Hello,

Our group develops terrain-mapping software for lunar missions. We need a four-wheeled camera rover to drive over bins of lunar simulant, indoors and in air. We will build five a year for our own trials and for partner laboratories.

It has to fit between the bins: at most 650 mm wide, 1,000 mm long and 45 kg, so that two people can lift it. It should clear 70 mm stones, do 0.7 m/s on the flat, climb short 20 degree slopes of loose soil, and stand on them with the power off. Dust must stay out of the wheel drives and the battery.

The main stereo pair looks around from above. Its lowest setting is no higher than 710 mm over the ground, with at least 200 mm of travel above that in repeatable steps of 30 mm or less. It pans 150 degrees and tilts 40 degrees each way, at 50 degrees a second. We supply the cameras: 64 mm wide, 54 mm high, 0.45 kg with lens, and two 1/4-20 threads 18 mm apart underneath. Some lenses will be 0.5 kg heavier.

A second stereo pair faces forward and a third backward, and they tip down by hand to at least 15 degrees. These cameras weigh 0.5 kg and turn on M5 pivots in a neck 36 mm wide. All three baselines must be settable from 220 to 270 mm, and a camera must stay square within 0.2 degrees when moved. We also want one camera on each side, a hazard camera in the nose, and light all round.

We charge 22.2 V lithium packs. One charge should give 30 minutes with everything on, a tenth of it driving. An emergency stop must halt wheels and head but leave the computer recording.

Our workshop machines, folds, welds and prints. Suppliers nearby cast, forge, mould, extrude, spin, cut gears, coat and assemble electronics.

Regards,
Terrain Mapping Group

**Design reasoning**

**What the slope asks**

The parts add up to about 37.7 kg, over my 33 kg budget but under the limit. That is 370 N. On 20 degrees the weight pulls 370 × sin 20 = 127 N downhill, or 17 N m at wheels of 137 mm radius. Loose soil adds to that, and the load shifts to the downhill pair. I estimate 9 to 13 N m at each of those two wheels.

**Four driven wheels in 650 mm**

Steered wheels would save the soil from scuffing. But for a turn on the spot a 274 x 100 tyre must steer about 43 degrees, and then takes 260 mm of width. Two of them take 520 of the 650 mm, which leaves 130 mm for a hull. So the wheels stay straight and the rover steers by skidding. With a 370 mm wheelbase and a 474 mm track, a turn on the spot at a friction of 0.6 takes up to 0.6 × 370 N × 0.185 m = 41 N m, about 6 N m a wheel.

A rocker suspension would keep all wheels on the ground. I bolt the drives to a rigid hull instead, and accept that a wheel lifts on a stone.

**A hull as wide as two motors**

Each wheel has an 80 W gearmotor, 81:1, with encoder and power-off brake. It gives 8.5 N m rated, 15 N m peak and 55 rpm. It is 158 mm long, and two lie back to back with 6 mm between them. That sets the hull's 330 mm width. Battery and boards fill the space between the axles.

The tub is folded from one sheet of 3 mm 5052, with 2 mm nose and tail panels welded in. Lid and belly hatch close on 3 mm foam squeezed to 2. The hatch's screw heads are the lowest point, at 84 mm.

**Keeping the wheel's load off the gearbox**

The gearbox shaft is 21 mm long and the wheel's middle lies 76 mm outside the gearbox face. A separate 15 mm steel axle bridges this, in two 6202 bearings 17 mm apart.

The worst case is a skid on two diagonal wheels: 185 N down and 111 N sideways at the ground. At the keyseat that gives 16.5 N m, and 16.5 / 259 mm³ = 64 MPa. The keyseat's notch about doubles that to 128 MPa, against some 250 MPa that C45 bears in rotating bending. The outer bearing sees about 1.4 kN. The inner rings turn under load, so they are pressed onto the axle. A lip seal on a stainless sleeve, behind the hub's skirt, is there to keep simulant out.

**A mast that shortens to 182 mm**

The tilt axis sits 182 mm above the mast's top, and the mast stands on a foot at 276 mm. A single stage with 200 mm of travel and a bare 54 mm of overlap needs a 254 mm tube. Its lowest axis would be at 712 mm, over the limit.

I use two stages instead: an 80 mm square sleeve, a 70 mm column and a 60 mm inner tube, each 180 to 186 mm long. They travel 132 and 100 mm, so the axis runs from 640 to 872 mm. Index plungers set steps of 23.5 and 20 mm, and at the bottom the column rests on its foot. Nylon glides and acetal-tipped screws take out the play. A drag of 80 N would exceed the 62 N above them, heavy lenses included, but only 1.3 times, and a head that slips while a pin is out can crush the fingers at the plunger. So I set the screws to 125 N, twice the load, with a spring balance. The model's note still says 80 N and must follow. Before release each stage must stay put under heavy lenses with its pin out. Raising a stage then takes up to 125 + 62 = 187 N, too much for one hand, so one person lifts and a second holds the pin.

**A head with its loom through the middle**

A slip ring would allow endless pan, but it would have to pass two network links with power. The brief asks only 150 degrees each way. So three 4 mm cables run through an 18 mm bore in the pan spindle, and formed coils at the mast's foot take up twist and height. Controller limits stand at 170 degrees pan and 45 degrees tilt. Pins in arc grooves stop each axis about 2 degrees later.

Both axes use a 1 N m, 30 rpm gearmotor and a 20:60 gear pair: about 2.7 N m after losses, at 60 degrees a second. The heavy lenses ask 1 kg × 9.81 × 0.1 m = 1 N m of the tilt axis, and the brackets below it add a few tenths. The lens axes lie on the tilt axis, which keeps the rest small.

The yoke is milled 6061 plate. Dowels and relieved pins locate its plates, and so hold the 40 mm gear centres.

**Cameras that stay square when they slide**

One screw in a slot would let a camera turn. Each stereo camera therefore has two guide pins in a milled slot with 0.05 mm of play. The pins are 21 mm apart on the lower cameras and 45 mm on the mast: 0.14 and 0.06 degrees either way. All slots run from a 200 to a 300 mm baseline.

**Power, stop and leads**

The 10 Ah pack lies low on the hatch. Computer, network, cameras, lamps and head draw 8 A from it, controls 1.2 A, and driving a tenth of the time adds 1.8 A on average. With 8 Ah usable, 8 / 11 = 0.73 h.

The stop button drops a latch that feeds the drive relays, the head's relay and the brakes. The computer is on another branch. Leads enter the hull through split glands, so plugs stay on.

**What five a year means for the shapes**

No casting or moulding tool pays back. Hull, deck, covers and brackets are laser-cut and folded from three gauges, with inside bends of 2 to 5 mm. Round parts are turned, and mast tubes are sawn, then milled or drilled. The rim halves are spun, forty a year on one former. The double-curved hood is printed in PA12 in two halves. Motors, tyres, bearings, seals, plungers and lamps are bought, and so are the side and hazard cameras.

**Assembly and service**

The hull is welded and coated, then takes four axle units and gearmotors, the lid and the wheels. Deck, equipment, rails and bridge follow. The head is built on the bench, its loom is threaded down the mast, and the inner tube drops into the column. Boards, drivers and battery go in from below, after the head, so they come out with the deck in place. The covers go on last. The front cover is split and comes off sideways past the mast.

**Check against the brief**

- Width: met, 574 of 650 mm. Length: met, 860 of 1,000 mm with the cameras tipped fully down. Mass: met, about 38 of 45 kg.
- Stones: met, 84 mm for 70.
- Speed: met, 55 rpm × 0.861 m = 0.79 m/s for 0.7.
- Climbing 20 degrees: to be tested. The downhill motors work above their rating and below their peak, so climbs must be short; how short is to be worked out from their heating.
- Standing with power off: to be tested. Four brakes hold 32 N m against 17, but the downhill pair alone holds 16, so the uphill wheels must still grip. If they slip, it needs stronger brakes.
- Dust: seals and gaskets fitted, to be tested. The seal sleeves are soft 303, which simulant would groove, and must become hardened steel.
- Camera height: met, 640 mm lowest for 710, 232 mm of travel for 200, steps up to 23.5 mm for 30. The router's antennas must be folded for the low settings.
- Pan, tilt and speed: met, 170 and 45 degrees for 150 and 40, 60 degrees a second for 50.
- Heavier lenses: met on torque, 1 N m and a few tenths of 2.7.
- Lower pairs: met, 20 degrees down for 15.
- Baselines: met, 200 to 300 mm for 220 to 270. Squareness in yaw: met, at most 0.14 degrees off square for 0.2. But from one end of its play to the other a lower camera can turn 0.27, so the lower slots should be narrowed to 0.03 mm of play, tolerance included. How far the mast brackets lean under the heavy lenses is to be tested.
- Side and hazard cameras, light all round: met, two, one and a lamp on each side.
- Your camera mounts: met, 1/4-20 screws 18 mm apart, M5 pivots in 36 mm forks. Pack: met, 22.2 V.
- Running time: 44 minutes by calculation, to be tested.
- Stop: the circuit cuts wheels and head and leaves the computer on; the halt itself is to be tested.

Weak spots remain. The rear cover is open at its top and back: the computer stands above it, bare to dust, and the deck's other electronics are only partly shielded. Before release they need a closed, filtered cover, which isn't in the model yet. Fully raised, the column is guided over just 54 mm. On a 20 degree slope the heavy head puts about 8 N m on it, or 195 N between screws 41 mm apart, so sway needs a test. A sudden stop while driving down a slope could pitch the rover, so beyond 10 degrees the controller keeps to 0.25 m/s. Stops at that speed on 20 degrees, and at full speed on 10, are still to be tested with the mast fully raised and heavy lenses on. Full speed means 0.5 × 37.7 × 0.79² = 12 J, ten times the energy at 0.25 m/s, so what tips it on 10 degrees must be worked out first, and the speed limit set by it.

design.py (build123d, millimetres) builds the pieces and their assembly, and ends with product, the parts list, where each made piece names the folder of its shop programs. Its other words: bodies: what moves as one, the first standing still; joins: how the copies of a body hold; joints: a tree, each at 0 in the pose drawn; after: joints that move first; holds_by: the pair that keeps a setting, or hand, or load; stops: copies that meet at the end of a range; couples: gears, screws, belts and cables; rolls: how it runs on the floor; cables: drawn only; order: each copy with the way it comes from, and how far; show: about six seconds of the product at work; along: threaded on before the wire is fixed; yearly: how many are made in a year; spec: the ratings, loads, sizes and flows of such a product; drives: what moves each axis; tools: tool points with their payload; tolerances: datums, sizes and fits that matter, by piece. Part 1 of 4:

FILE: design.py
"""Four-wheeled, skid-steered camera rover for lunar terrain-mapping trials. x is forward, y to its left, z up."""

import math
from functools import cache

from build123d import *


# ---------------------------------------------------------------- Stock and standard sizes
HEAVY, THICK, THIN = 4, 3, 2  # the three sheet gauges
BEND_R = {HEAVY: 5, THICK: 4, THIN: 2}
FOAM_T, FOAM_GAP, LIMITER_D = 3, 2, 8  # foam as cut and as squeezed; a limiter round each screw keeps the gap
EDGE, LEAD_IN = 0.5, 0.3  # chamfers of machined pieces, and of milled bores
EDGE_BREAK, SMALL_HOLE = 0.3, 18  # on the cut edges of sheet that is too large for the tumbler; smaller holes lie under heads, nuts and grommets
CLEAR = {3: 3.4, 4: 4.5, 5: 5.5, 6: 6.6}  # ISO 273 clearance holes
PITCH = {3: 0.5, 4: 0.7, 5: 0.8, 6: 1, 12: 1.75, 16: 1.5, 20: 1.5, 22: 1.5, 25: 1.5}
CAP_HEAD = {3: (5.5, 2.5), 4: (7, 3), 5: (8.5, 4), 6: (10, 5), 6.35: (9.5, 4.8)}  # head, key
BUTTON_HEAD = {3: (5.7, 1.65, 2), 4: (7.6, 2.2, 2.5), 5: (9.5, 2.75, 3), 6: (10.5, 3.3, 4)}  # head, height, key
SINK = 2.24  # ISO 10642 head, in thread diameters
CLINCH = {4: (7.9, 2, 5.4), 5: (8.7, 2, 6.4), 6: (11, 4, 8.7)}  # body, height, shank
STANDOFF_D, STANDOFF_L, BLIND_STANDOFF_L, BLIND_THREAD = 4.2, 8, 14, 6.5
BOARD_T, BOARD_HOLE, BOARD_R = 1.6, 3.2, 2
TRIPOD_D, TRIPOD_PITCH, SMA_PITCH = 6.35, 1.27, 0.706  # 1/4-20 UNC on the cameras, 1/4-36 UNS on the SMA sockets

# ---------------------------------------------------------------- Wheels
WHEEL_D, TYRE_W, WHEELBASE, OVERALL_W = 274, 100, 370, 574
AXLE_Z, WHEEL_Y = WHEEL_D / 2, (OVERALL_W - TYRE_W) / 2
TREAD_PITCHES, KNOB_H, SHOULDER_R = 24, 7, 26
BEAD_D, RIM_LIP_D, RIM_DEPTH, RIM_WEB_D, RIM_DISH = 130, 150, 38, 100, 13
RIM_SECTION = [(0, 0), (RIM_WEB_D / 2, 0), (BEAD_D / 2, RIM_DISH), (BEAD_D / 2, RIM_DEPTH - THIN), (RIM_LIP_D / 2, RIM_DEPTH - THIN)]
RIM_BEND_R = 3

# ---------------------------------------------------------------- Hull
HULL_L, HULL_W, HULL_FLOOR, HULL_TOP = 550, 330, 90, 250
HULL_FLANGE, TUB_FLOOR_X, TUB_FLANGE_X, RELIEF = 26, 215, 190, 3
END_SECTION = [(TUB_FLOOR_X, HULL_FLOOR), (250, HULL_FLOOR), (HULL_L / 2, 115), (HULL_L / 2, 205), (222, HULL_TOP), (TUB_FLANGE_X, HULL_TOP)]
END_BEND_R, LID_L, LID_W = 5, 440, 350
LID_Z = HULL_TOP + FOAM_GAP
LID_SIDE_HOLES = [(x, side * 148) for side in (1, -1) for x in (-165, -55, 55, 165)]
LID_END_HOLES = [(201, y) for y in (-70, 70)]
LID_HOLES = LID_SIDE_HOLES + [(end * x, y) for end in (1, -1) for x, y in LID_END_HOLES]
GLAND_D, GLANDS, VENT_AT = 20, [(x, 0) for x in (-39, -7, 25)], (-7, -55)  # M20 x 1.5, which passes an RJ45 plug
GLAND_BORE, TWIN_BORE, TWIN_Y = 6, 4, 3
HATCH_L, HATCH_W, HATCH_LAP, HATCH_Z = 284, 220, 22, HULL_FLOOR - FOAM_GAP - THIN  # the opening in the belly
HATCH_HOLES = [(x, side * (HATCH_W + HATCH_LAP) / 2) for side in (1, -1) for x in (-153, -51, 51, 153)] + [(end * (HATCH_L + HATCH_LAP) / 2, y) for end in (1, -1) for y in (-40, 40)]
NOSE_Z, HAZARD_HOLE, SPOT_HOLE, SPOT_Y, SPOT_PITCH = 160, 32, 20, -42, 34
BAR_Y, BAR_SLOT, BAR_SLOT_W = 83, 82, 16
HAZARD_SCREWS, BAR_SCREWS, SPOT_SCREWS = [(0, -23), (0, 23)], [(BAR_Y - 50, 0), (BAR_Y + 50, 0)], [(SPOT_Y - 19, -15), (SPOT_Y - 19, 15)]
NOSE_SCREWS = HAZARD_SCREWS + BAR_SCREWS + SPOT_SCREWS  # y, and height above NOSE_Z
WINDOW_Y, WINDOW_L, WINDOW_H = 36, 214, 64
HAZARD_DEPTH, NOSE_LAMP_DEPTH = 36, 20
PANEL_D, PANEL_DEPTH, SWITCH_Y, CHARGE_Y = 22, 42, -100, -55  # M22 x 1.5 panel parts in the tail

# ---------------------------------------------------------------- Inside the hull
BATTERY_L, BATTERY_W, BATTERY_H, PAD_W, PAD_Y = 182, 72, 64, 40, 45
BATTERY_Z = HATCH_Z + THIN + FOAM_GAP
CLAMP_H = BATTERY_H + 2 * FOAM_GAP + THIN
CLAMP_L, CLAMP_FOOT, CLAMP_TAB_W, CLAMP_TAB_L = 150, 60, 44, 58
CLAMP_WINDOW, CLAMP_WINDOW_Y = (40, 44), 47
CLAMP_STUDS = [(x, y) for x in (-52, 52) for y in (-55, 55)]
HULL_BOARD, HULL_BOARD_Y = (140, 90), 62
HULL_BOARD_HOLES = [(x, y) for x in (-65, 65) for y in (-40, 40)]
HULL_BOARD_Z = LID_Z + THICK - BLIND_STANDOFF_L  # boards and drivers hang from the lid, over the hatch
DRIVER_X, DRIVER_HOLES = 108, [(x, y) for x in (-26, 26) for y in (-34, 34)]
DRIVER_TERMINALS, DRIVER_HEADER = (22, 18), (-26, 13)  # place along the driver, and height
POWER_SOCKETS = {"battery": (48, 33), "main switch": (-16, 33), "charge": (57, -6), "thermistor": (57, -20), "deck": (-60, -10), "control": (-55, -26), "front driver": (31, -37), "rear driver": (-13, -37)}
SOCKET_PEG, SOCKET_PEGS = 3, {"main switch": [(-8.02, -3.02), (8.02, -3.02)], "deck": [(-6.17, -3.01), (6.17, -3.01)]}  # Molex Mega-Fit, four poles and two
CONTROL_SOCKETS = {"supply": (-46, 37), "bus": (-10, 37), "stop": (46, 37), "front driver": (62, 26), "rear driver": (-62, 26), "nose bar": (30, -37), "nose spot": (16, -37),
                   "encoder 1": (62, 4), "encoder 2": (62, -20), "encoder 3": (-62, 4), "encoder 4": (-62, -20)}

# ---------------------------------------------------------------- Wheel drive, along its axle from the gearbox's face
GEARBOX_Y = 161
GEARBOX_D, GEARBOX_L, MOTOR_D, MOTOR_L, BRAKE_D, BRAKE_L, ENCODER_D, ENCODER_L = 52, 58, 50, 72, 45, 14, 40, 14
GEARBOX_PILOT, GEARBOX_PCD, SHAFT_D, SHAFT_L, SHAFT_KEY = 28, 40, 12, 21, 4
MOUNT_SPIGOT, MOUNT_FLOOR, MOUNT_RECESS, MOUNT_L = 60, 4.5, 50, 11
WALL_AT = HULL_W / 2 - GEARBOX_Y
FLANGE_D, FLANGE_PCD, FLANGE_T = 88, 76, 6
HOUSING_D, HOUSING_LIP, HOUSING_PILOT_L, HOUSING_END = 46, 30, 2, 66
AXLE_D, AXLE_BEARING_D, AXLE_BEARING_W = 15, 35, 11  # 6202-2RS
AXLE_SEAT_D, AXLE_SEAT_BAND = 15.01, (-0.009, 0.003)  # within 15 k5 to m5, as the inner rings turn under the load
AXLE_START, AXLE_END, SOCKET_D, SOCKET_END, SOCKET_SLOT = 4, 89, 24, 23, 16
COLLAR_D, SPACER_L, INNER_BEARING_AT = 20, 6, 28
OUTER_BEARING_AT = INNER_BEARING_AT + AXLE_BEARING_W + SPACER_L
CIRCLIP_AT = OUTER_BEARING_AT + AXLE_BEARING_W
CIRCLIP_T, CIRCLIP_GROOVE_W, CIRCLIP_GROOVE_DEPTH = 1.5, 1.6, 1  # DIN 472
SEAL_W, SEAL_OVERSIZE = 7, 0.2
HUB_D, HUB_START, HUB_SEAT, HUB_PILOT, HUB_END, HUB_PCD = 72, 62, 67.5, 30, 90, 60
WEB_AT = WHEEL_Y - GEARBOX_Y
KEY_W, KEY_L, KEY_AT, KEYSEAT_DEPTH = 5, 18, 78, 3  # DIN 6885 A 5 x 5
HUB_KEYWAY, SHAFT_KEY_TOP = 9.8, 7.5
END_WASHER_D, END_WASHER_T, AXLE_THREAD = 22, 2, 16
SLIP, PRESS = 0.03, 0.02  # taken off a shaft or pilot that slides into its bore; off the seat of a pressed ring

# ---------------------------------------------------------------- Deck
BEARER_L, BEARER_W, BEARER_H, BEARER_Y, BEARER_HOLES = 430, 16, 12, 118, (-175, 0, 175)
DECK_Z = LID_Z + THICK + BEARER_H
DECK_TOP = DECK_Z + THICK
STACK_AT = (-126, 22)
DECK_L, DECK_W, DECK_FLANGE_L, DECK_FLANGE_H, DECK_TONGUE_W = 500, 352, 472, 28, 320
DECK_WINDOWS = [(-7, 0, 102, 180), (STACK_AT[0], STACK_AT[1], 70, 120), (106, 0, 36, 150), (-210, 0, 26, 170), (175, 84, 70, 36), (175, -84, 70, 36),
                *[(x, y, 76, 26) for x in (-141, -47, 47, 141) for y in (-147, 147)]]  # middle and size
DECK_SCREWS = [(x, side * BEARER_Y) for side in (1, -1) for x in BEARER_HOLES]
COVER_POST, COVER_POSTS, COVER_SEAM, WALL_SCREW_Z = 95, [(x, side * y) for side in (1, -1) for x, y in ((56, 14), (175, 54))], 0.6, 284
COVER_TOP = DECK_TOP + COVER_POST + THIN
CLIP_H, CLIPS = 8, [(100, 100), (100, -100), (-100, -104), (-100, 120)]
FRONT_COVER_X, FRONT_COVER_BROW, FRONT_COVER_TIP = 46, 224, (252, 322)
REAR_COVER_X, REAR_COVER_END, REAR_FLAP_Y, REAR_FLAP_Z = -46, -242, (128, 172), 280
REAR_OPENING_X, REAR_OPENING_Y, REAR_LIP = -60, (-76, 122), 14
BRIDGE_L, BRIDGE_SLOT, BRIDGE_HOLES = 90, (110, 24), [(x, y) for x in (-30, 30) for y in (-75, -25, 25, 75)]
FRONT_WALL_SCREWS, BRIDGE_SCREWS, REAR_WALL_SCREWS = (70, 215), (-28, 28), (-215, -70)
WALL_SCREWS = FRONT_WALL_SCREWS + BRIDGE_SCREWS + REAR_WALL_SCREWS
RAIL_X, RAIL_L, RAIL_W, RAIL_TIP_W, RAIL_R = 227, 85, 334, 348, 32
RAIL_HOLES = [(238, y) for y in (-135, -45, 45, 135)]
RAIL_TOP = DECK_TOP + THICK
NAV_X, NAV_BASELINE, NAV_BASELINES, NAV_TILT, NAV_DOWN = 292, 210, (200, 300), 2, 20
NAV_L, NAV_W, NAV_H, NAV_FRONT_L, NAV_BACK, NAV_NECK = 110, 76, 84, 28, 24, 13
NAV_GLASS_D, NAV_GLASS_DEPTH = 26, 12
STAND_GAP, STAND_PIVOT, STAND_L, WAVE_WASHER = 36, 20, 28, 0.5
STAND_PIN, STAND_PIN_L, STAND_PINS, PIN_PLAY = 6, 12, (-10.5, 10.5), 0.05  # two guide pins in a milled slot keep a camera square to 0.14 degrees
RAIL_SLOT = (NAV_BASELINES[1] - NAV_BASELINES[0]) / 2 + STAND_PINS[1] - STAND_PINS[0] + STAND_PIN
LAMP_W, LAMP_AXIS, LAMP_SCREWS = 66, 42, (-12, 12)
ARM_W, ARM_WINDOW, ARM_REACH, ARM_RISE, ARM_SCREWS = 44, (48, 20), 88, 62, (-12, 12)
SIDE_ARM_Y, END_ARM_X = 115, 280
FISHEYE_Z, FISHEYE_D, FISHEYE_BACK, FISHEYE_PIVOT, FISHEYE_BRACKET_H, FISHEYE_SCREWS, FISHEYE_CABLE = 330, 46, 16, 36, 46, (-15, 15), 16
ROUTER_X, ROUTER_T, ROUTER_W, ROUTER_Z, ROUTER_H = 106, 28, 176, 304, 162
ROUTER_FOOT, ROUTER_SCREW_Y, ROUTER_SCREW_Z, ROUTER_THREAD, ROUTER_BRACKET_W = 17, (-62, 62), 322, 11, 150
ROUTER_PORT_Z, ROUTER_PORT_DEPTH, ROUTER_NET_Y, ROUTER_JACK_Y = 345, 8, 30, 70  # in its back, under the cover
ANTENNAS, ANTENNA_L, KNUCKLE, ANTENNA_FOLD = [(70, 8), (30, 6), (-30, 7), (-70, 0)], 168, 14, 90  # y, and how far each leans back
AERIAL_AT, AERIAL_D, AERIAL_L, AERIAL_STUD = (-180, -130), 32, 240, 16
STOP_AT = (-212, 150)  # the stop button faces up from the cover's rear left corner
STACK_L, STACK_W, STACK_POSTS = 124, 180, [(x, y) for x in (-55, 55) for y in (-83, 83)]
SHELF_WINDOWS = [(0, -42, 56, 60), (0, 40, 70, 50)]  # under converter and deck board
LOWER_POST, UPPER_POST = 80, 60
STACK_SHELF_TOP = DECK_TOP + LOWER_POST + THIN
SERVER_Z = STACK_SHELF_TOP + UPPER_POST
SWITCH_L, SWITCH_SCREWS = 92, [(0, -80), (0, 80)]
SWITCH_PORTS = [(y, z) for z in (11, 26) for y in range(-56, 57, 16)]
SERVER_PORTS = (-58, -36, -14, 8, 30, 52)
CONVERTER_L, CONVERTER_Y, CONVERTER_SCREWS = 70, -42, (-42, 42)
DECK_BOARD, DECK_BOARD_Y = (100, 70), 40
DECK_BOARD_HOLES = [(x, y) for x in (-45, 45) for y in (-30, 30)]
DECK_BOARD_Z = STACK_SHELF_TOP - THIN + STANDOFF_L
DECK_SOCKETS = {"head": (36, 20), "bus": (20.5, 20), "router": (8, 20), "lamp 1": (-3, 20), "lamp 3": (-14, 20), "lamp 4": (-25, 20), "lamp 2": (-36, 20),
                "server": (-42, 6), "switch": (-42, -8), "supply": (-32, -26), "serial": (26, -27)}

# ---------------------------------------------------------------- Mast
MAST_X, MAST_W, MAST_WALL, MAST_R, MAST_TOP = 175, 70, 4.5, 5, 590
COLUMN_TRAVEL, MAST_TRAVEL = 132, 100  # the column sinks into the sleeve, and the tube rises out of the column
FOOT_L, FOOT_W, FOOT_T, FOOT_SCREW_X, FOOT_PASS = 96, 256, 6, (-30, 30), 11
SLEEVE_W, SLEEVE_H, SLEEVE_R, SLEEVE_Z = 80, 186, 7, DECK_TOP + FOOT_T
GLIDE_W, GLIDE_T, GIB_D, GIB_L = 6, 0.5, 6, 5  # each stage runs on glides at its back and right; acetal-tipped gib screws in its front and left hold it against them
SLEEVE_GLIDE_AT, SLEEVE_GIB_AT, SLEEVE_GIB_DROPS = 27, 27, ((7, 48), (7, 48))  # from the middle of a face; below the top, in front and on the left
COLUMN_GLIDE_AT, COLUMN_GIB_AT, COLUMN_GIB_DROPS = 24, 21, ((10, 72), (32, 72))
COLUMN_L = MAST_TOP - COLUMN_TRAVEL - SLEEVE_Z
COLUMN_Z = MAST_TOP - COLUMN_L
MAST_WINDOW, MAST_WINDOW_R, MAST_PITCH = 30, 7, 47
MAST_WINDOWS = [COLUMN_L - 46 - k * MAST_PITCH for k in range(3)]  # heights on the column
MAST_FRONT_D, MAST_FRONT_HOLES = 9, [COLUMN_L - 22 - k * MAST_PITCH / 2 for k in range(7)]
MAST_EDGE_D, MAST_EDGE_HOLES = 3, [(x, z) for x in (-28, 28) for z in MAST_WINDOWS]
KNOB_X, KNOB_DROP, KNOB_STUD = (-18, 18), 18, 12
NOTCH_AT, NOTCHES = COLUMN_L - KNOB_DROP, [(KNOB_X[0], 1, 6), (KNOB_X[1], 1, 9), (KNOB_X[0], -1, 6), (KNOB_X[1], -1, 6)]  # x, side, width: the knobs sink into the sleeve
MAST_PLUNGER, COLUMN_PLUNGER = (6, 4, 8, 3), (12, 8, 16, 4)  # index plungers: thread, pin, collar, and how deep the pin goes into its hole
KNOB_THREADS = (4, MAST_PLUNGER[0], 4, 4)  # the front left knob is the upper stage's plunger
INDEX_D, INDEX_PITCH, PIN_STROKE = 4.2, 20, 5
INDEX_DROPS = range(KNOB_DROP, KNOB_DROP + MAST_TRAVEL + 1, INDEX_PITCH)
STOP_DROP, COLUMN_STOP_AT, STOP_SLOT = 114, 20, 7
INNER_W, INNER_WALL, INNER_R, INNER_L = 60, 3, 3, 180
SLEEVE_LAP, COLUMN_LAP = SLEEVE_H - COLUMN_TRAVEL, INNER_L - MAST_TRAVEL  # the guided lengths
COLUMN_PIN_AT = COLUMN_TRAVEL + MAST_FRONT_HOLES[-2]
LOOM_HOLE, LOOM_D, LOOM_PCD = 22, 4, 8  # three cables, gripped in the foot and in the head
GUARD_D, GUARD_WALL, GUARD_H, GUARD_FLOOR, GUARD_SCREWS, GUARD_PILOT = 50, 1.5, 160, 9, [(0, -16), (0, 16)], 2.3
CAP_T, CAP_SPIGOT, CAP_SPIGOT_L, CAP_SPIGOT_R, CAP_SCREW_X, CAP_SCREW_DROP, CAP_THREAD = 8, 53.8, 14, 3, (-16, 16), 7, 9

# ---------------------------------------------------------------- Head; heights are from the tilt axis
TILT_Z, PAN_POSE, TILT_POSE, PAN_RANGE, TILT_RANGE = 772, -12, 5, 170, 45
HOOD_R, HOOD_CROWN, HOOD_W, HOOD_DROP, HOOD_WALL, HOOD_FILLET, HOOD_SEAM = 58, 74, 120, 150, 2.5, 5, 0.6
HOOD_WAIST, HOOD_HEM = -95, 62  # below the waist the crown draws in toward the mast
HOOD_SCREWS, HOOD_HOLE, GROMMET_AT, GROMMET_D = [(32, 26), (40, -122)], 3.8, -62, 20
HEAD_SHAFT, HEAD_BORE, HEAD_COLLAR, HEAD_BEARING_D, HEAD_BEARING_W, HEAD_LIP = 25, 18, 28, 37, 7, 33  # 6805-2RS
HEAD_KEY, HEAD_KEY_L, HEAD_KEY_AT, HEAD_KEYSEAT, GEAR_KEYWAY = 4, 10, -4.5, 2.5, 14.3  # DIN 6885 A 4 x 4, from the gear's face
RING_NUT_D, RING_NUT_T = 38, 7  # DIN 981 KM 5
MODULE, GEAR_TEETH, PINION_TEETH, BACKLASH = 1, 60, 20, 0.08
CENTRES = MODULE * (GEAR_TEETH + PINION_TEETH) / 2
GEAR_W, GEAR_BOSS, PINION_HUB_D, PINION_HUB_L, GRUB_AT = 8, 5, 14, 9, 5  # from the gear's face
PLATE_T, PLATE_AT = 6, 11
HEAD_MOTOR_D, HEAD_MOTOR_L, HEAD_MOTOR_PILOT, HEAD_MOTOR_PCD, HEAD_MOTOR_SHAFT, HEAD_MOTOR_FLAT = 28, 58, 14, 22, 6, 2.5
RING_D, RING_BORE, RING_T, READ_R, READ_SCREWS, READ_L = 54, 38, 2, 23, (-7.5, 7.5), 22
SPINDLE_AT = MAST_TOP + CAP_T - TILT_Z
SPINDLE_FLANGE_D, SPINDLE_FLANGE_T, SPINDLE_PCD, SPINDLE_PILOT, SPINDLE_PILOT_L = 56, 5, 43, 30, 2
SPINDLE_COLLAR = 27  # the least shoulder for a 6805, which passes the lugs of a DIN 472 circlip
PAN_HOUSING_D, PAN_BARREL_D, PAN_RECESS_D, PAN_RECESS_L, PAN_PCD, PAN_THREAD = 74, 46, 58, 5, 60, 11
PAN_HOUSING_AT, FLOOR_AT = SPINDLE_AT + 1, -148
LOWER_BEARING_AT, PAN_SPACER_L, PAN_LIP_T = -163, 19, 3
UPPER_BEARING_AT = LOWER_BEARING_AT + HEAD_BEARING_W + PAN_SPACER_L
PAN_GEAR_AT = UPPER_BEARING_AT + HEAD_BEARING_W + GEAR_BOSS + GEAR_W
MID_PLATE_AT, SPINDLE_TOP = PAN_GEAR_AT + PLATE_AT, PAN_GEAR_AT + RING_T + RING_NUT_T
PAN_MOTOR_ANGLE = 138
LIMIT_PIN, LIMIT_GROOVE_W, LIMIT_GROOVE_DEPTH, LIMIT_LAP, LIMIT_OVERRUN = 5, 6, 4, 3, 1  # a pin in an arc groove stops each axis just beyond its range
PAN_LIMIT_R, PAN_LIMIT_ANGLE, PAN_LIMIT_L, TILT_LIMIT_R, TILT_LIMIT_L = 31, 135, 10, 24, 16  # the pan pin stands in the cap's rear left corner
PAN_LIMIT_DEPTH = PAN_LIMIT_L - LIMIT_LAP - (PAN_HOUSING_AT - SPINDLE_AT)
YOKE_R, YOKE_GAP, YOKE_T, YOKE_SCREW_X, YOKE_FOOT = 50, 90, 10, (-42, 42), FLOOR_AT + PLATE_T
YOKE_WINDOW_W, YOKE_WINDOW_R, YOKE_WINDOWS = 52, 8, [(-61, 58), (-123, 22)]  # middle and height
DOWEL_D, DOWEL_L, DOWEL_DEPTH, YOKE_DOWEL_X, MID_DOWEL_X = 3, 10, 6, (-32, 32), (-16, 16)
DIAMOND_D, DIAMOND_H, DIAMOND_DEPTH, DIAMOND_LAND, DIAMOND_ANGLE = 4, 6, 6.5, 1, 30  # the second pin of each pair is relieved, and takes up 0.06 either way in the holes' distance
PAIR_BORES = ((DOWEL_D, DOWEL_DEPTH), (DIAMOND_D, DIAMOND_DEPTH))
PRELOAD_GAP, PRELOAD_BORE = 1.5, 31  # behind the tilt bearings: a wave spring on the left and a shim on the right
YOKE_PLATE_L, YOKE_THREAD = 108, 12
TIE_AT, TIE_L, TIE_SCREW_X, TIE_WINDOW, TIE_WINDOW_R, TIE_WINDOW_Y = 37, 36, (-12, 12), (14, 26), 5, (-18, 18)
TILT_GEAR_Y = -YOKE_GAP / 2 + GEAR_BOSS + GEAR_W
MOTOR_PLATE_X, MOTOR_PLATE_TOP, MOTOR_PLATE_NOTCH, MOTOR_PLATE_SCREWS, MOTOR_PLATE_DOWELS = (-32, 17), 14, 31, (-24, 9), (-16, 1)
MOTOR_PLATE_FOOT, MOTOR_PLATE_THREAD = -MID_PLATE_AT - PLATE_T, 8
HEAD_BOARD, HEAD_BOARD_X, HEAD_BOARD_LIFT = (36, 86), 37, 6
HEAD_BOARD_HOLES = [(x, y) for x in (-14, 14) for y in (-39, 39)]
HEAD_SOCKETS = {"loom": (12, 0), "pan motor": (-4, 38), "tilt motor": (5, 38), "pan encoder": (-13, 14), "tilt encoder": (-13, -14), "trigger 1": (5, -38), "trigger 2": (-4, -38)}
TILT_HUB_Y, TILT_HUB_D, TILT_HUB_PCD, BRACKET_Y = YOKE_GAP / 2 + HEAD_BEARING_W, 44, 35, 64
HUB_NOSE_L, HUB_BORE_L, HUB_GRUB_AT, TILT_HUB_L = 3.5, 10, 7, BRACKET_Y - TILT_HUB_Y  # from the bearing's inner ring
TILT_TUBE_L, TIE_BAR_L, TIE_BAR_THREAD = 2 * (TILT_HUB_Y + HUB_BORE_L) - 1, 120, 16
SHAFT_FLAT, TUBE_FLAT_L, TUBE_FLATS = 12, 6, (-TILT_HUB_Y - HUB_GRUB_AT, TILT_HUB_Y + HUB_GRUB_AT)
BRACKET_L, BRACKET_DROP, BRACKET_REACH, BRACKET_R = 80, 79, 182, 24
BASELINE, BASELINES = 300, (200, 300)
RISER_W, RISER_WALL, RISER_R, RISER_L, RISER_SCREWS, RISER_ACCESS = 45, 4, 4, 54, (-16, 16), 11
RISER_PIN, RISER_PIN_L, RISER_PINS = 5, 10, (-22.5, 22.5)  # two guide pins in a milled slot keep a camera square to 0.06 degrees
BRACKET_SLOT, BRACKET_SLOT_Y = (BASELINES[1] - BASELINES[0]) / 2 + RISER_PINS[1] - RISER_PINS[0] + RISER_PIN, sum(BASELINES) / 4 - BRACKET_Y
CAMERA_SCREWS, CAMERA_PLATE_X, CAMERA_PLATE_W = (-9, 9), (-60, 52), 50
CAMERA_W, CAMERA_H, CAMERA_X, CAMERA_FRONT_L, CAMERA_BACK_L = 64, 54, (-63, 37), 19, 11
CAMERA_PORTS = [(-14, 8), (16, 10)]  # network plug and trigger plug
LENS_D, LENS_L, LENS_THREAD, LENS_PITCH = 35, 44, 25.4, 0.794  # CS mount, 1 inch x 32

UP = (Align.CENTER, Align.CENTER, Align.MIN)
DOWN = (Align.CENTER, Align.CENTER, Align.MAX)


# ================================================================ Sketches and features that many pieces share
def facing(point, way, x_way=None):
    """A place at point whose z points along way."""
    return Location(Plane(origin=point, x_dir=x_way, z_dir=way))


def circle_of(pcd, start=45, count=4):
    return [(pcd / 2 * math.cos(math.radians(start + k * 360 / count)), pcd / 2 * math.sin(math.radians(start + k * 360 / count))) for k in range(count)]


def wall_places(xs, y, z):
    """Places on a left and a right wall, facing outward."""
    return [facing((x, side * y, z), (0, side, 0), (1, 0, 0)) for side in (1, -1) for x in xs]


def outline(points, radius=0):
    """A polygon; a point (x, y, r) has a radius of its own."""
    radii = [p[2] if len(p) > 2 else radius for p in points]
    corners = [p[:2] for p in points]
    if sum(a[0] * b[1] - a[1] * b[0] for a, b in zip(corners, corners[1:] + corners[:1])) < 0:
        corners, radii = corners[::-1], radii[::-1]
    with BuildSketch() as sketch:
        Polygon(*corners, align=None)
        for corner, r in zip(corners, radii):
            if r:
                fillet(sketch.vertices().sort_by_distance(corner)[0], r)
    return sketch.sketch


def folded(line, t, r=None):
    """The section of a folded sheet: line is one face, and the metal lies to its left."""
    r = r or BEND_R[t]
    points = [Vector(p) for p in line]
    ways = [(b - a).normalized() for a, b in zip(points, points[1:])]
    near, far = [], []
    for point, before, after in zip(points, ways[:1] + ways, ways + ways[-1:]):
        middle = (before + after) / (1 + before.dot(after))
        turn = before.cross(after).Z
        radii = (0, 0) if abs(turn) < 1e-6 else (r + t, r) if turn > 0 else (r, r + t)
        near.append((point.X, point.Y, radii[0]))
        far.append((point.X - t * middle.Y, point.Y + t * middle.X, radii[1]))
    return outline(near + far[::-1])


def cut_edges(part, t):
    """The square edges round a sheet piece's faces, but for those of screw holes."""
    sides = {}
    for face in part.faces():
        for edge in face.edges():
            sides.setdefault(edge, []).append(face.normal_at(edge @ 0.5))
    return [edge for edge, normals in sides.items() if normals[0].dot(normals[-1]) < 0.5 and abs(edge.length - t) > 0.05 and not (edge.is_closed and 2 * edge.radius < SMALL_HOLE)]


def lathe_section(points):
    """Half a round piece's section, on the XZ plane; a point (r, z, c) is chamfered by c."""
    corners = []
    for before, point, after in zip(points[-1:] + points[:-1], points, points[1:] + points[:1]):
        here = Vector(point[:2])
        steps = [here + (Vector(p[:2]) - here).normalized() * point[2] for p in (before, after)] if len(point) > 2 else [here]
        corners += [(p.X, p.Y) for p in steps]
    return Plane.XZ * outline(corners)


def tapped(d, depth):
    """A blind tapped hole at each current location, with the tap drill three pitches deeper."""
    Hole(d / 2, depth)
    Hole((d - PITCH[d]) / 2, depth + 3 * PITCH[d])


def countersunk(d, depth):
    CounterSinkHole(CLEAR[d] / 2, SINK * d / 2, depth, counter_sink_angle=90)


def keyseat(r, at, width, length, depth):
    """A round-ended keyseat on +x of a shaft of radius r."""
    with BuildSketch(Plane.YZ.offset(r)) as slot:
        with Locations((0, at)):
            SlotOverall(length, width, rotation=90)
    extrude(slot.sketch, -depth, mode=Mode.SUBTRACT)


def gib_places(face, at, drops):
    """Places on a square tube's front and left, at face from its middle and below z = 0, facing outward."""
    return ([facing((face, side * at, -drop), (1, 0, 0)) for side in (1, -1) for drop in drops[0]]
            + [facing((side * at, face, -drop), (0, 1, 0)) for side in (1, -1) for drop in drops[1]])


def glide_places(face, at):
    """Places on the back and the right of a square tube's bore; x points into the bore."""
    return [Rot(0, 0, turn) * Pos(-face, side * at) for turn in (0, 90) for side in (1, -1)]


def seat(d, depth):
    """A bore with a lead-in at each current location."""
    CounterSinkHole(d / 2, d / 2 + LEAD_IN, depth, counter_sink_angle=90)


def limit_groove(r, middle, reach):
    """An arc groove from z = 0 up, in which a stop pin runs a little further than reach to either side of middle."""
    half = reach + LIMIT_OVERRUN
    with BuildLine() as path:
        CenterArc((0, 0), r, middle - half, 2 * half)
    with BuildSketch() as groove:
        SlotArc(path.edge(), LIMIT_GROOVE_W)
    extrude(groove.sketch, LIMIT_GROOVE_DEPTH, mode=Mode.SUBTRACT)


def gear_outline(teeth):
    """Involute teeth of 20 degrees, one of them on +x."""
    pitch_r = MODULE * teeth / 2
    base, tip, root = pitch_r * math.cos(math.radians(20)), pitch_r + MODULE, pitch_r - 1.25 * MODULE
    involute = lambda r: math.tan(a := math.acos(min(base / r, 1))) - a
    half = lambda r: (math.pi * MODULE / 2 - BACKLASH) / (2 * pitch_r) + involute(pitch_r) - involute(r)
    at = lambda r, a: (r * math.cos(a), r * math.sin(a))
    start, step = max(base, root), 2 * math.pi / teeth
    flank = (start, (start + tip) / 2, tip)
    with BuildSketch() as sketch:
        with BuildLine():
            for a in (k * step for k in range(teeth)):
                for side in (-1, 1):
                    ThreePointArc(*[at(r, a + side * half(r)) for r in flank])
                    if start > root:
                        Line(at(root, a + side * half(start)), at(start, a + side * half(start)))
                Line(at(tip, a - half(tip)), at(tip, a + half(tip)))
                Line(at(root, a + half(start)), at(root, a + step - half(start)))
        make_face()
    return sketch.sketch


def make_ring(bore, outside, length, edge=0.3):
    with BuildPart() as ring:
        revolve(lathe_section([(bore / 2, 0, edge), (outside / 2, 0, edge), (outside / 2, length, edge), (bore / 2, length, edge)]), Axis.Z)
    return ring.part


# ================================================================ Places that pieces and the assembly share
ENDS = [Rot(0, 0, 0), Rot(0, 0, 180)]
FLIP = Rot(180, 0, 0)
CORNERS = [facing((end * WHEELBASE / 2, side * GEARBOX_Y, AXLE_Z), (0, side, 0), (1, 0, 0)) for end in (1, -1) for side in (1, -1)]
NOSE_FACE = facing((HULL_L / 2, 0, NOSE_Z), (1, 0, 0), (0, 1, 0))
STOP_FACE = Pos(*STOP_AT, COVER_TOP)
FISHEYES = wall_places([0], DECK_W / 2 + THICK, FISHEYE_Z)
POSTS = [(STACK_AT[0] + x, STACK_AT[1] + y) for x, y in STACK_POSTS]
MAST_SCREWS = [(MAST_X + x, side * BEARER_Y) for side in (1, -1) for x in FOOT_SCREW_X]
LOOM = circle_of(LOOM_PCD, 0, 3)
RAIL_SCREWS = [(end * x, end * y) for end in (1, -1) for x, y in RAIL_HOLES]
ROUTER_BACK = ROUTER_X - ROUTER_T / 2
ROUTER_FOOT_SCREWS = [(ROUTER_BACK - ROUTER_FOOT, y) for y in ROUTER_SCREW_Y]
SWITCH_FOOT_SCREWS = [(STACK_AT[0] + x, STACK_AT[1] + y) for x, y in SWITCH_SCREWS]
DECK_NUTS = RAIL_SCREWS + ROUTER_FOOT_SCREWS + SWITCH_FOOT_SCREWS
DRIVERS = [end * Pos(DRIVER_X, 0, HULL_BOARD_Z) * FLIP for end in ENDS]
POWER_BOARD, CONTROL_BOARD = [Pos(0, side * HULL_BOARD_Y, HULL_BOARD_Z) * FLIP for side in (-1, 1)]
DRIVER_SCREWS = [driver * Pos(point) for driver in DRIVERS for point in DRIVER_HOLES]
HULL_BOARD_SCREWS = [board * Pos(point) for board in (POWER_BOARD, CONTROL_BOARD) for point in HULL_BOARD_HOLES]
PAN_MOTOR_AT = circle_of(2 * CENTRES, PAN_MOTOR_ANGLE, 1)[0]
PAN_LIMIT_AT, TILT_LIMIT_AT = circle_of(2 * PAN_LIMIT_R, PAN_LIMIT_ANGLE, 1)[0], (0, -TILT_LIMIT_R)
PAN_READ_AT, TILT_READ_AT = Rot(0, 0, 90) * Pos(READ_R, 0), Pos(-READ_R, 0)
MOTOR_PLATE_Y = TILT_GEAR_Y + PLATE_AT + PLATE_T / 2
YOKE_SCREWS = [(x, z + PLATE_T / 2) for xs, z in ((YOKE_SCREW_X, MID_PLATE_AT), (TIE_SCREW_X, TIE_AT)) for x in xs]
YOKE_DOWELS = [(x, MID_PLATE_AT + PLATE_T / 2) for x in MID_DOWEL_X] + [(0, TIE_AT + PLATE_T / 2)]
SIDE_SCREWS = [(x, side * (YOKE_GAP + YOKE_T) / 2) for side in (1, -1) for x in YOKE_SCREW_X]
SIDE_DOWELS = [(x, -(YOKE_GAP + YOKE_T) / 2) for x in YOKE_DOWEL_X]


# ================================================================ Standard parts
def key_socket(across, top, depth):
    with BuildSketch(Plane.XY.offset(top)) as sketch:
        RegularPolygon(across / 2, 6, major_radius=False)
    extrude(sketch.sketch, -depth, mode=Mode.SUBTRACT)


@cache
def make_cap_screw(d, length):
    head, key = CAP_HEAD[d]
    with BuildPart() as screw:
        revolve(lathe_section([(0, -length), (d / 2, -length, 0.12 * d), (d / 2, 0), (head / 2, 0), (head / 2, d, 0.1 * d), (0, d)]), Axis.Z)
        key_socket(key, d, 0.55 * d)
    return screw.part


@cache
def make_button_screw(d, length):
    head, height, key = BUTTON_HEAD[d]
    with BuildPart() as screw:
        with BuildSketch(Plane.XZ):
            with BuildLine():
                Polyline((0.25 * head, height), (0, height), (0, -length), (0.38 * d, -length), (d / 2, 0.12 * d - length), (d / 2, 0), (head / 2, 0), (head / 2, 0.15 * height))
                RadiusArc((head / 2, 0.15 * height), (0.25 * head, height), -0.6 * head)
            make_face()
        revolve(axis=Axis.Z)
        key_socket(key, height, 0.6 * height)
    return screw.part


@cache
def make_sunk_screw(d, length):
    head = SINK * d / 2
    with BuildPart() as screw:
        revolve(lathe_section([(0, -length), (d / 2, -length, 0.1 * d), (d / 2, d / 2 - head), (head, 0), (0, 0)]), Axis.Z)
        key_socket(BUTTON_HEAD[d][2], 0, 0.44 * d)
    return screw.part


def make_set_screw(d, length):
    with BuildPart() as screw:
        revolve(lathe_section([(0, -length), (d / 2, -length, 0.12 * d), (d / 2, 0), (0, 0)]), Axis.Z)
        key_socket(d / 2, 0, 0.39 * length)
    return screw.part


@cache
def make_clinch_nut(d):
    body, height, shank = CLINCH[d]
    with BuildPart() as nut:
        Cylinder(body / 2, height, align=UP)
        Cylinder(shank / 2, 0.9, align=DOWN)
        Hole(d / 2)
    return nut.part


@cache
def make_standoff():
    with BuildPart() as standoff:
        Cylinder(STANDOFF_D / 2, STANDOFF_L, align=UP)
        Hole(1.5)
    return standoff.part


def make_blind_standoff():
    with BuildPart() as standoff:
        Cylinder(STANDOFF_D / 2, BLIND_STANDOFF_L, align=UP)
        with Locations((0, 0, BLIND_STANDOFF_L)):
            Hole(1.5, BLIND_THREAD)
    return standoff.part


@cache
def make_stud():
    with BuildPart() as stud:
        revolve(lathe_section([(0, 0), (2, 0), (2, 12, 0.48), (0, 12)]), Axis.Z)
    return stud.part


def make_nut(d, across, height, collar=0):
    with BuildPart() as nut:
        with BuildSketch():
            RegularPolygon(across / 2, 6, major_radius=False)
        extrude(amount=height)
        if collar:
            with Locations((0, 0, height)):
                Cone(0.47 * across, 0.4 * across, collar, align=UP)
        Hole(d / 2)
    return nut.part


def make_washer(bore, outside, t):
    with BuildPart() as washer:
        Cylinder(outside / 2, t, align=UP)
        Hole(bore / 2)
    return washer.part


def make_post(d, across, length, stud=0, depth=12):
    """A hexagon spacer, tapped at both ends or with a stud at its foot."""
    with BuildPart() as post:
        with BuildSketch():
            RegularPolygon(across / 2, 6, major_radius=False)
        extrude(amount=length)
        with Locations((0, 0, length), *([] if stud else [(0, 0, 0)])):
            Hole(d / 2, min(depth, length - 1))
        if stud:
            Cylinder(d / 2, stud, align=DOWN)
    return post.part


def make_circlip(bore):
    with BuildPart() as clip:
        with BuildSketch():
            Circle(bore / 2 + CIRCLIP_GROOVE_DEPTH)
            Circle(bore / 2 - 2.2, mode=Mode.SUBTRACT)
            Rectangle(bore, 8, align=(Align.MIN, Align.CENTER), mode=Mode.SUBTRACT)
        extrude(amount=CIRCLIP_T)
    return clip.part


@cache
def make_dowel(d, length):
    with BuildPart() as dowel:
        revolve(lathe_section([(0, 0), (d / 2, 0, d / 10), (d / 2, length, d / 10), (0, length)]), Axis.Z)
    return dowel.part


def make_diamond_pin():
    """Its shank is pressed in up to the shoulder, and its head is captive in a blind hole. It bears on two lands, at +y and -y, which stand across the line to its dowel."""
    shank, head, neck, edge = DOWEL_D / 2, (DIAMOND_D - SLIP) / 2, DOWEL_L / 2, DOWEL_D / 10
    slope = math.tan(math.radians(DIAMOND_ANGLE))
    apex = math.sqrt(head ** 2 - (DIAMOND_LAND / 2) ** 2) + DIAMOND_LAND / 2 / slope
    with BuildPart() as pin:
        revolve(lathe_section([(0, 0), (shank, 0, edge), (shank, neck), (head, neck), (head, neck + DIAMOND_H, edge), (0, neck + DIAMOND_H)]), Axis.Z)
        with BuildSketch(Plane.XY.offset(neck)):
            Circle(DIAMOND_D)
            Polygon((apex * slope, 0), (0, apex), (-apex * slope, 0), (0, -apex), align=None, mode=Mode.SUBTRACT)
        extrude(amount=DIAMOND_H, mode=Mode.SUBTRACT)
    return pin.part


def make_tapping_screw():
    with BuildPart() as screw:
        revolve(lathe_section([(0, -13), (0.3, -13), (1.45, -10.7), (1.45, 0), (2.75, 0), (2.75, 2.4, 1), (0, 2.4)]), Axis.Z)
    return screw.part


def make_gland(bore, ways):
    """Body and insert are split, and close round leads that already have their plugs."""
    with BuildPart() as gland:
        with BuildSketch():
            RegularPolygon(12, 6, major_radius=False)
        extrude(amount=4)
        revolve(lathe_section([(0, -9), (GLAND_D / 2, -9, 0.5), (GLAND_D / 2, 4), (11.5, 4), (11.5, 20, 3), (0, 20)]), Axis.Z)
        with Locations(*[(0, y) for y in ways]):
            Hole(bore / 2)
    return gland.part


def make_vent():
    """The hull breathes through its membrane, and its cap lifts if the pack gives off gas."""
    with BuildPart() as vent:
        with BuildSketch():
            RegularPolygon(12, 6, major_radius=False)
        extrude(amount=4)
        revolve(lathe_section([(0, -9), (GLAND_D / 2, -9, 0.5), (GLAND_D / 2, 4), (11.5, 4), (11.5, 10, 1), (0, 10)]), Axis.Z)
        with Locations((0, 0, 8)):
            Cylinder(7, 17, align=DOWN, mode=Mode.SUBTRACT)
        with Locations((0, 0, 6)), PolarLocations(9, 6):
            Box(8, 5, 2, mode=Mode.SUBTRACT)
    return vent.part


# ================================================================ Hull
def make_tub(edge=EDGE_BREAK):
    """Floor, side walls and lid flanges in one fold; the walls run on past the bends to close nose and tail."""
    half, bend = HULL_W / 2, BEND_R[THICK] + THICK
    low, high = HULL_FLOOR + bend + 2, HULL_TOP - bend - 2
    corners = [(*p, END_BEND_R + THIN) for p in END_SECTION[1:-1]]
    wing = [(TUB_FLOOR_X, low), (TUB_FLOOR_X + RELIEF, low), (TUB_FLOOR_X + RELIEF, HULL_FLOOR), *corners,
            (TUB_FLANGE_X + RELIEF, HULL_TOP), (TUB_FLANGE_X + RELIEF, high), (TUB_FLANGE_X, high)]
    with BuildPart() as tub:
        extrude(Plane.YZ * folded([(-half, low), (-half, HULL_FLOOR), (half, HULL_FLOOR), (half, low)], THICK), TUB_FLOOR_X, both=True)
        for side in (1, -1):
            flange = [(side * half, high), (side * half, HULL_TOP), (side * (half - HULL_FLANGE), HULL_TOP)][::side]
            extrude(Plane.YZ * folded(flange, THICK), TUB_FLANGE_X, both=True)
            wall = outline(wing + [(-p[0], *p[1:]) for p in wing[::-1]])
            extrude(Plane.XZ.offset(side * (half - THICK / 2)) * wall, THICK / 2, both=True)
        with Locations(*CORNERS):
            Hole(MOUNT_SPIGOT / 2 + 0.2, 10)
            with Locations(*circle_of(FLANGE_PCD)):
                Hole(CLINCH[5][2] / 2, 10)
        with Locations(*[(x, y, HULL_TOP) for x, y in LID_SIDE_HOLES]):
            Hole(CLINCH[4][2] / 2, 2 * THICK)
        with BuildSketch(Plane.XY.offset(HULL_FLOOR)):
            RectangleRounded(HATCH_L, HATCH_W, 10)
            with Locations(*HATCH_HOLES):
                Circle(CLINCH[4][2] / 2)
        extrude(amount=THICK, mode=Mode.SUBTRACT)
        if edge:
            chamfer(cut_edges(tub.part, THICK), edge)
    return tub.part


def end_panel():
    with BuildPart() as panel:
        extrude(Plane.XZ * folded(END_SECTION, THIN, END_BEND_R), HULL_W / 2 - THICK, both=True)
        with Locations(*[(x, y, HULL_TOP) for x, y in LID_END_HOLES]):
            Hole(CLINCH[4][2] / 2, 2 * THICK)
    return panel.part


def make_nose_panel(edge=EDGE_BREAK):
    with BuildPart() as nose:
        add(end_panel())
        with BuildSketch(Plane(NOSE_FACE)):
            Circle(HAZARD_HOLE / 2)
            with Locations((BAR_Y, 0)):
                SlotOverall(BAR_SLOT, BAR_SLOT_W)
            with Locations((SPOT_Y, -SPOT_PITCH / 2), (SPOT_Y, SPOT_PITCH / 2)):
                Circle(SPOT_HOLE / 2)
            with Locations(*NOSE_SCREWS):
                Circle(CLEAR[3] / 2)
        extrude(amount=-THIN, mode=Mode.SUBTRACT)
        if edge:
            chamfer(cut_edges(nose.part, THIN), edge)
    return nose.part


def make_tail_panel(edge=EDGE_BREAK):
    with BuildPart() as tail:
        add(end_panel())
        with Locations(NOSE_FACE), Locations(*[(-y, 0) for y in (SWITCH_Y, CHARGE_Y)]):
            Hole(PANEL_D / 2 + 0.2, 2 * THICK)
        if edge:
            chamfer(cut_edges(tail.part, THIN), edge)
    return tail.part


def make_nose_window():
    with BuildPart() as window:
        with BuildSketch():
            with Locations((WINDOW_Y, 0)):
                RectangleRounded(WINDOW_L, WINDOW_H, 5)
            with Locations(*NOSE_SCREWS):
                Circle(CLEAR[3] / 2, mode=Mode.SUBTRACT)
        extrude(amount=THICK)
    return window.part


def gasket(outside, inside, holes):
    with BuildPart() as ring:
        with BuildSketch():
            RectangleRounded(*outside, 6)
            RectangleRounded(*inside, 10, mode=Mode.SUBTRACT)
            with Locations(*holes):
                Circle(LIMITER_D / 2 + 0.25, mode=Mode.SUBTRACT)
        extrude(amount=FOAM_T)
    return ring.part


def make_lid_gasket():
    return gasket((2 * TUB_FLANGE_X + 50, HULL_W - 14), (2 * TUB_FLANGE_X, HULL_W - 2 * HULL_FLANGE), LID_HOLES)


def make_hatch_gasket():
    return gasket((HATCH_L + 2 * HATCH_LAP, HATCH_W + 2 * HATCH_LAP), (HATCH_L, HATCH_W), HATCH_HOLES)


def make_hatch():
    """The battery comes out with it; fuses, boards, drivers and plugs are then in reach."""
    with BuildPart() as hatch:
        with BuildSketch():
            RectangleRounded(HATCH_L + 2 * HATCH_LAP, HATCH_W + 2 * HATCH_LAP, 6)
        extrude(amount=THIN)
        for places, d in ((HATCH_HOLES, CLEAR[5]), (CLAMP_STUDS, 4)):
            with Locations(*places):
                Hole(d / 2)
    return hatch.part


def make_lid():
    with BuildPart() as lid:
        with BuildSketch():
            RectangleRounded(LID_L, LID_W, 10)
        extrude(amount=THICK)
        for places, d in ((LID_HOLES, CLEAR[5]), (DECK_SCREWS, CLINCH[5][2]), ([*GLANDS, VENT_AT], GLAND_D + 0.3), (DRIVER_SCREWS + HULL_BOARD_SCREWS, STANDOFF_D)):
            with Locations(*places):
                Hole(d / 2)
    return lid.part


def make_battery_clamp():
    """A hat over the pack, with a tab folded down at each end; it squeezes a foam pad on every face."""
    half, tab_y, top = BATTERY_W / 2 + FOAM_GAP + THIN, BATTERY_L / 2 + FOAM_GAP + THIN, CLAMP_H
    with BuildPart() as clamp:
        hat = [(CLAMP_FOOT, THIN), (half, THIN), (half, top), (-half, top), (-half, THIN), (-CLAMP_FOOT, THIN)]
        extrude(Plane.XZ * folded(hat, THIN), CLAMP_L / 2, both=True)
        extrude(Plane.YZ * folded([(tab_y, top - CLAMP_TAB_L), (tab_y, top), (-tab_y, top), (-tab_y, top - CLAMP_TAB_L)], THIN), CLAMP_TAB_W / 2, both=True)
        with Locations(*CLAMP_STUDS):
            Hole(CLEAR[5] / 2, 2 * THIN)
        with BuildSketch(Plane.YZ):
            with Locations(*[(side * CLAMP_WINDOW_Y, top / 2) for side in (1, -1)]):
                RectangleRounded(*CLAMP_WINDOW, 6)
        extrude(amount=half, both=True, mode=Mode.SUBTRACT)
    return clamp.part


def make_battery_pad():
    with BuildPart() as pad:
        with BuildSketch():
            RectangleRounded(PAD_W, PAD_W, 5)
        extrude(amount=FOAM_T)
    return pad.part


def bare_board(size, holes):
    with BuildPart() as board:
        with BuildSketch():
            RectangleRounded(*size, BOARD_R)
            with Locations(*holes):
                Circle(BOARD_HOLE / 2, mode=Mode.SUBTRACT)
        extrude(amount=BOARD_T)
    return board.part


def make_power_board():
    with BuildPart() as board:
        add(bare_board(HULL_BOARD, HULL_BOARD_HOLES))
        for socket, pegs in SOCKET_PEGS.items():
            with Locations(POWER_SOCKETS[socket]), Locations(*pegs):
                Hole(SOCKET_PEG / 2)
    return board.part


def make_control_board():
    return bare_board(HULL_BOARD, HULL_BOARD_HOLES)


def make_deck_board():
    return bare_board(DECK_BOARD, DECK_BOARD_HOLES)


def make_head_board():
    return bare_board(HEAD_BOARD, HEAD_BOARD_HOLES)


def make_battery():
    with BuildPart() as pack:
        Box(BATTERY_W, BATTERY_L, BATTERY_H, align=UP)
        fillet(pack.edges(), 4)
    return pack.part


def make_motor_driver():
    """Two H-bridges on a heat sink, with the terminal block on +x."""
    with BuildPart() as driver:
        with BuildSketch():
            RectangleRounded(62, 78, 3)
        extrude(amount=3)
        with Locations((-4, 0, 3)), GridLocations(0, 6, 1, 9):
            Box(30, 2, 16, align=UP)
        with Locations((DRIVER_TERMINALS[0], 0)):
            Box(14, 56, DRIVER_TERMINALS[1], align=UP)
        with Locations((DRIVER_HEADER[0], 0)):
            Box(8, 20, DRIVER_HEADER[1], align=UP)
        with Locations(*DRIVER_HOLES):
            Hole(CLEAR[3] / 2)
    return driver.part

def nose_unit(middle, width, height, depth, screws, lenses, lens_d):
    """A camera or lamp whose face bears on the window; z points out through the nose."""
    with BuildPart() as unit:
        with BuildSketch():
            with Locations((middle, 0)):
                RectangleRounded(width, height, 4)
        extrude(amount=-depth)
        with Locations(*screws):
            Hole(1.5, 8)
        with Locations(*lenses):
            Hole(lens_d / 2, 3)
    return unit.part


def make_hazard_camera():
    return nose_unit(0, 42, 56, HAZARD_DEPTH, HAZARD_SCREWS, [(0, 0)], HAZARD_HOLE - 6)


def make_nose_bar():
    return nose_unit(BAR_Y, 112, 24, NOSE_LAMP_DEPTH, BAR_SCREWS, [(BAR_Y + 16 * k, 0) for k in range(-2, 3)], 12)


def make_nose_spot():
    return nose_unit(SPOT_Y - 6, 38, 58, NOSE_LAMP_DEPTH, SPOT_SCREWS, [(SPOT_Y, side * SPOT_PITCH / 2) for side in (1, -1)], SPOT_HOLE - 2)


def panel_body():
    return [(0, -PANEL_DEPTH), (10, -PANEL_DEPTH), (10, -14), (PANEL_D / 2, -14), (PANEL_D / 2, 0), (14.5, 0)]


def make_stop_button():
    with BuildPart() as button:
        revolve(Plane.XZ * outline(panel_body() + [(14.5, 8), (9, 8), (9, 16), (20, 16), (20, 27, 7), (0, 29)]), Axis.Z)
    return button.part


def make_main_switch():
    with BuildPart() as switch:
        revolve(lathe_section(panel_body() + [(14.5, 6, 1.5), (0, 6)]), Axis.Z)
        with BuildSketch(Plane.XY.offset(6)):
            SlotOverall(26, 7, rotation=90)
        extrude(amount=14)
    return switch.part


def make_charge_socket():
    """Its live contacts are sunk in the insulator."""
    with BuildPart() as socket:
        revolve(lathe_section(panel_body() + [(14.5, 4, 1), (9, 4), (9, -8), (7, -8), (7, 3), (0, 3)]), Axis.Z)
        with PolarLocations(4, 3):
            Hole(1, 8)
    return socket.part


# ================================================================ Wheel drive; z runs outward along the axle
def make_wheel_motor():
    """Gearbox, motor, spring-applied brake and encoder."""
    motor_end = -GEARBOX_L - MOTOR_L
    brake_end = motor_end - BRAKE_L
    with BuildPart() as motor:
        revolve(lathe_section([(0, brake_end - ENCODER_L), (ENCODER_D / 2, brake_end - ENCODER_L, 2), (ENCODER_D / 2, brake_end), (BRAKE_D / 2, brake_end, 1), (BRAKE_D / 2, motor_end), (MOTOR_D / 2, motor_end, 2),
                               (MOTOR_D / 2, -GEARBOX_L), (GEARBOX_D / 2, -GEARBOX_L, 1), (GEARBOX_D / 2, 0, 1), (GEARBOX_PILOT / 2 - SLIP, 0),
                               (GEARBOX_PILOT / 2 - SLIP, 3, EDGE), (SHAFT_D / 2 + 0.02, 3), (SHAFT_D / 2 + 0.02, -20), (0, -20)]), Axis.Z)
        with Locations(*circle_of(GEARBOX_PCD, 0)):
            Hole(2, 10)
    return motor.part


def make_wheel_motor_shaft():
    with BuildPart() as shaft:
        revolve(lathe_section([(0, -20), (SHAFT_D / 2 - 0.01, -20), (SHAFT_D / 2 - 0.01, SHAFT_L, EDGE), (0, SHAFT_L)]), Axis.Z)
        with BuildSketch(Plane.YZ):
            with Locations((0, 12)):
                SlotOverall(14, SHAFT_KEY - SLIP, rotation=90)
        extrude(amount=SHAFT_KEY_TOP)
    return shaft.part


def make_motor_mount():
    with BuildPart() as mount:
        revolve(lathe_section([(GEARBOX_PILOT / 2, 0, EDGE), (MOUNT_SPIGOT / 2, 0, EDGE), (MOUNT_SPIGOT / 2, WALL_AT), (FLANGE_D / 2, WALL_AT, EDGE), (FLANGE_D / 2, MOUNT_L, EDGE),
                               (MOUNT_RECESS / 2, MOUNT_L, EDGE), (MOUNT_RECESS / 2, MOUNT_FLOOR), (GEARBOX_PILOT / 2, MOUNT_FLOOR)]), Axis.Z)
        with Locations(*circle_of(GEARBOX_PCD, 0)):
            Hole(CLEAR[4] / 2)
        with Locations(*circle_of(FLANGE_PCD)):
            Hole(CLEAR[5] / 2)
    return mount.part


def make_axle_housing():
    bore, pilot, start = AXLE_BEARING_D / 2, MOUNT_RECESS / 2 - SLIP, MOUNT_L - HOUSING_PILOT_L
    with BuildPart() as housing:
        revolve(lathe_section([(HOUSING_LIP / 2, start, EDGE), (pilot, start, EDGE), (pilot, MOUNT_L), (FLANGE_D / 2, MOUNT_L, EDGE), (FLANGE_D / 2, MOUNT_L + FLANGE_T, EDGE),
                               (HOUSING_D / 2, MOUNT_L + FLANGE_T, 1.5), (HOUSING_D / 2, HOUSING_END, EDGE), (bore, HOUSING_END, EDGE),
                               (bore, INNER_BEARING_AT), (HOUSING_LIP / 2, INNER_BEARING_AT)]), Axis.Z)
        with Locations((0, 0, CIRCLIP_AT)):
            Cylinder(bore + CIRCLIP_GROOVE_DEPTH, CIRCLIP_GROOVE_W, align=UP, mode=Mode.SUBTRACT)
        with Locations(*circle_of(FLANGE_PCD)):
            Hole(CLEAR[5] / 2)
    return housing.part


def make_axle():
    """Its socket takes the gearbox's keyed shaft; the key slides into a slot in its wall."""
    step, end = INNER_BEARING_AT - 1.5, (AXLE_D - SLIP) / 2
    with BuildPart() as axle:
        revolve(lathe_section([(SHAFT_D / 2, AXLE_START, EDGE), (SOCKET_D / 2, AXLE_START, EDGE), (SOCKET_D / 2, step, EDGE), (COLLAR_D / 2, step), (COLLAR_D / 2, INNER_BEARING_AT),
                               (AXLE_SEAT_D / 2, INNER_BEARING_AT), (AXLE_SEAT_D / 2, CIRCLIP_AT), (end, CIRCLIP_AT + 1), (end, AXLE_END, EDGE), (0, AXLE_END), (0, SOCKET_END), (SHAFT_D / 2, SOCKET_END)]), Axis.Z)
        with BuildSketch(Plane.YZ):
            with Locations((0, AXLE_START + SOCKET_SLOT / 2 - SHAFT_KEY / 2)):
                SlotOverall(SOCKET_SLOT + SHAFT_KEY, SHAFT_KEY, rotation=90)
        extrude(amount=SOCKET_D / 2, mode=Mode.SUBTRACT)
        keyseat(AXLE_D / 2, KEY_AT, KEY_W, KEY_L, KEYSEAT_DEPTH)
        with Locations((0, 0, AXLE_END)):
            tapped(6, AXLE_THREAD)
    return axle.part


def make_inner_spacer():
    return make_ring(AXLE_D + 0.1, COLLAR_D, SPACER_L)


def make_outer_spacer():
    return make_ring(HOUSING_LIP, AXLE_BEARING_D - 0.1, SPACER_L)


def make_seal_sleeve():
    return make_ring(AXLE_D + 0.1, COLLAR_D, HUB_SEAT - CIRCLIP_AT, EDGE)


def make_lip_seal():
    outside, lip = (AXLE_BEARING_D + SEAL_OVERSIZE) / 2, COLLAR_D / 2
    with BuildPart() as seal:
        revolve(lathe_section([(outside - 2, 0), (outside, 0, EDGE), (outside, SEAL_W), (lip + 0.5, SEAL_W), (lip + 1, 4), (lip, 2.5), (lip, 2), (lip + 1, 1), (lip + 2.5, 1),
                               (lip + 2.5, SEAL_W - 2), (outside - 2, SEAL_W - 2)]), Axis.Z)
    return seal.part


def make_key(width, length):
    with BuildPart() as key:
        with BuildSketch(Plane.YZ):
            SlotOverall(length, width, rotation=90)
        extrude(amount=width)
    return key.part


def make_wheel_hub():
    """Its skirt laps the housing's nose, as a labyrinth in front of the lip seal."""
    face, skirt, bore = WEB_AT - THIN, HOUSING_D / 2 + 0.75, AXLE_D / 2
    with BuildPart() as hub:
        revolve(lathe_section([(bore, HUB_SEAT, EDGE), (skirt, HUB_SEAT), (skirt, HUB_START, EDGE), (HUB_D / 2, HUB_START, EDGE), (HUB_D / 2, face, EDGE),
                               (HUB_PILOT / 2, face), (HUB_PILOT / 2, HUB_END, 1), (bore, HUB_END)]), Axis.Z)
        Box(HUB_KEYWAY, KEY_W, HUB_END, align=(Align.MIN, Align.CENTER, Align.MIN), mode=Mode.SUBTRACT)
        with Locations(*circle_of(HUB_PCD)):
            Hole(3)
    return hub.part
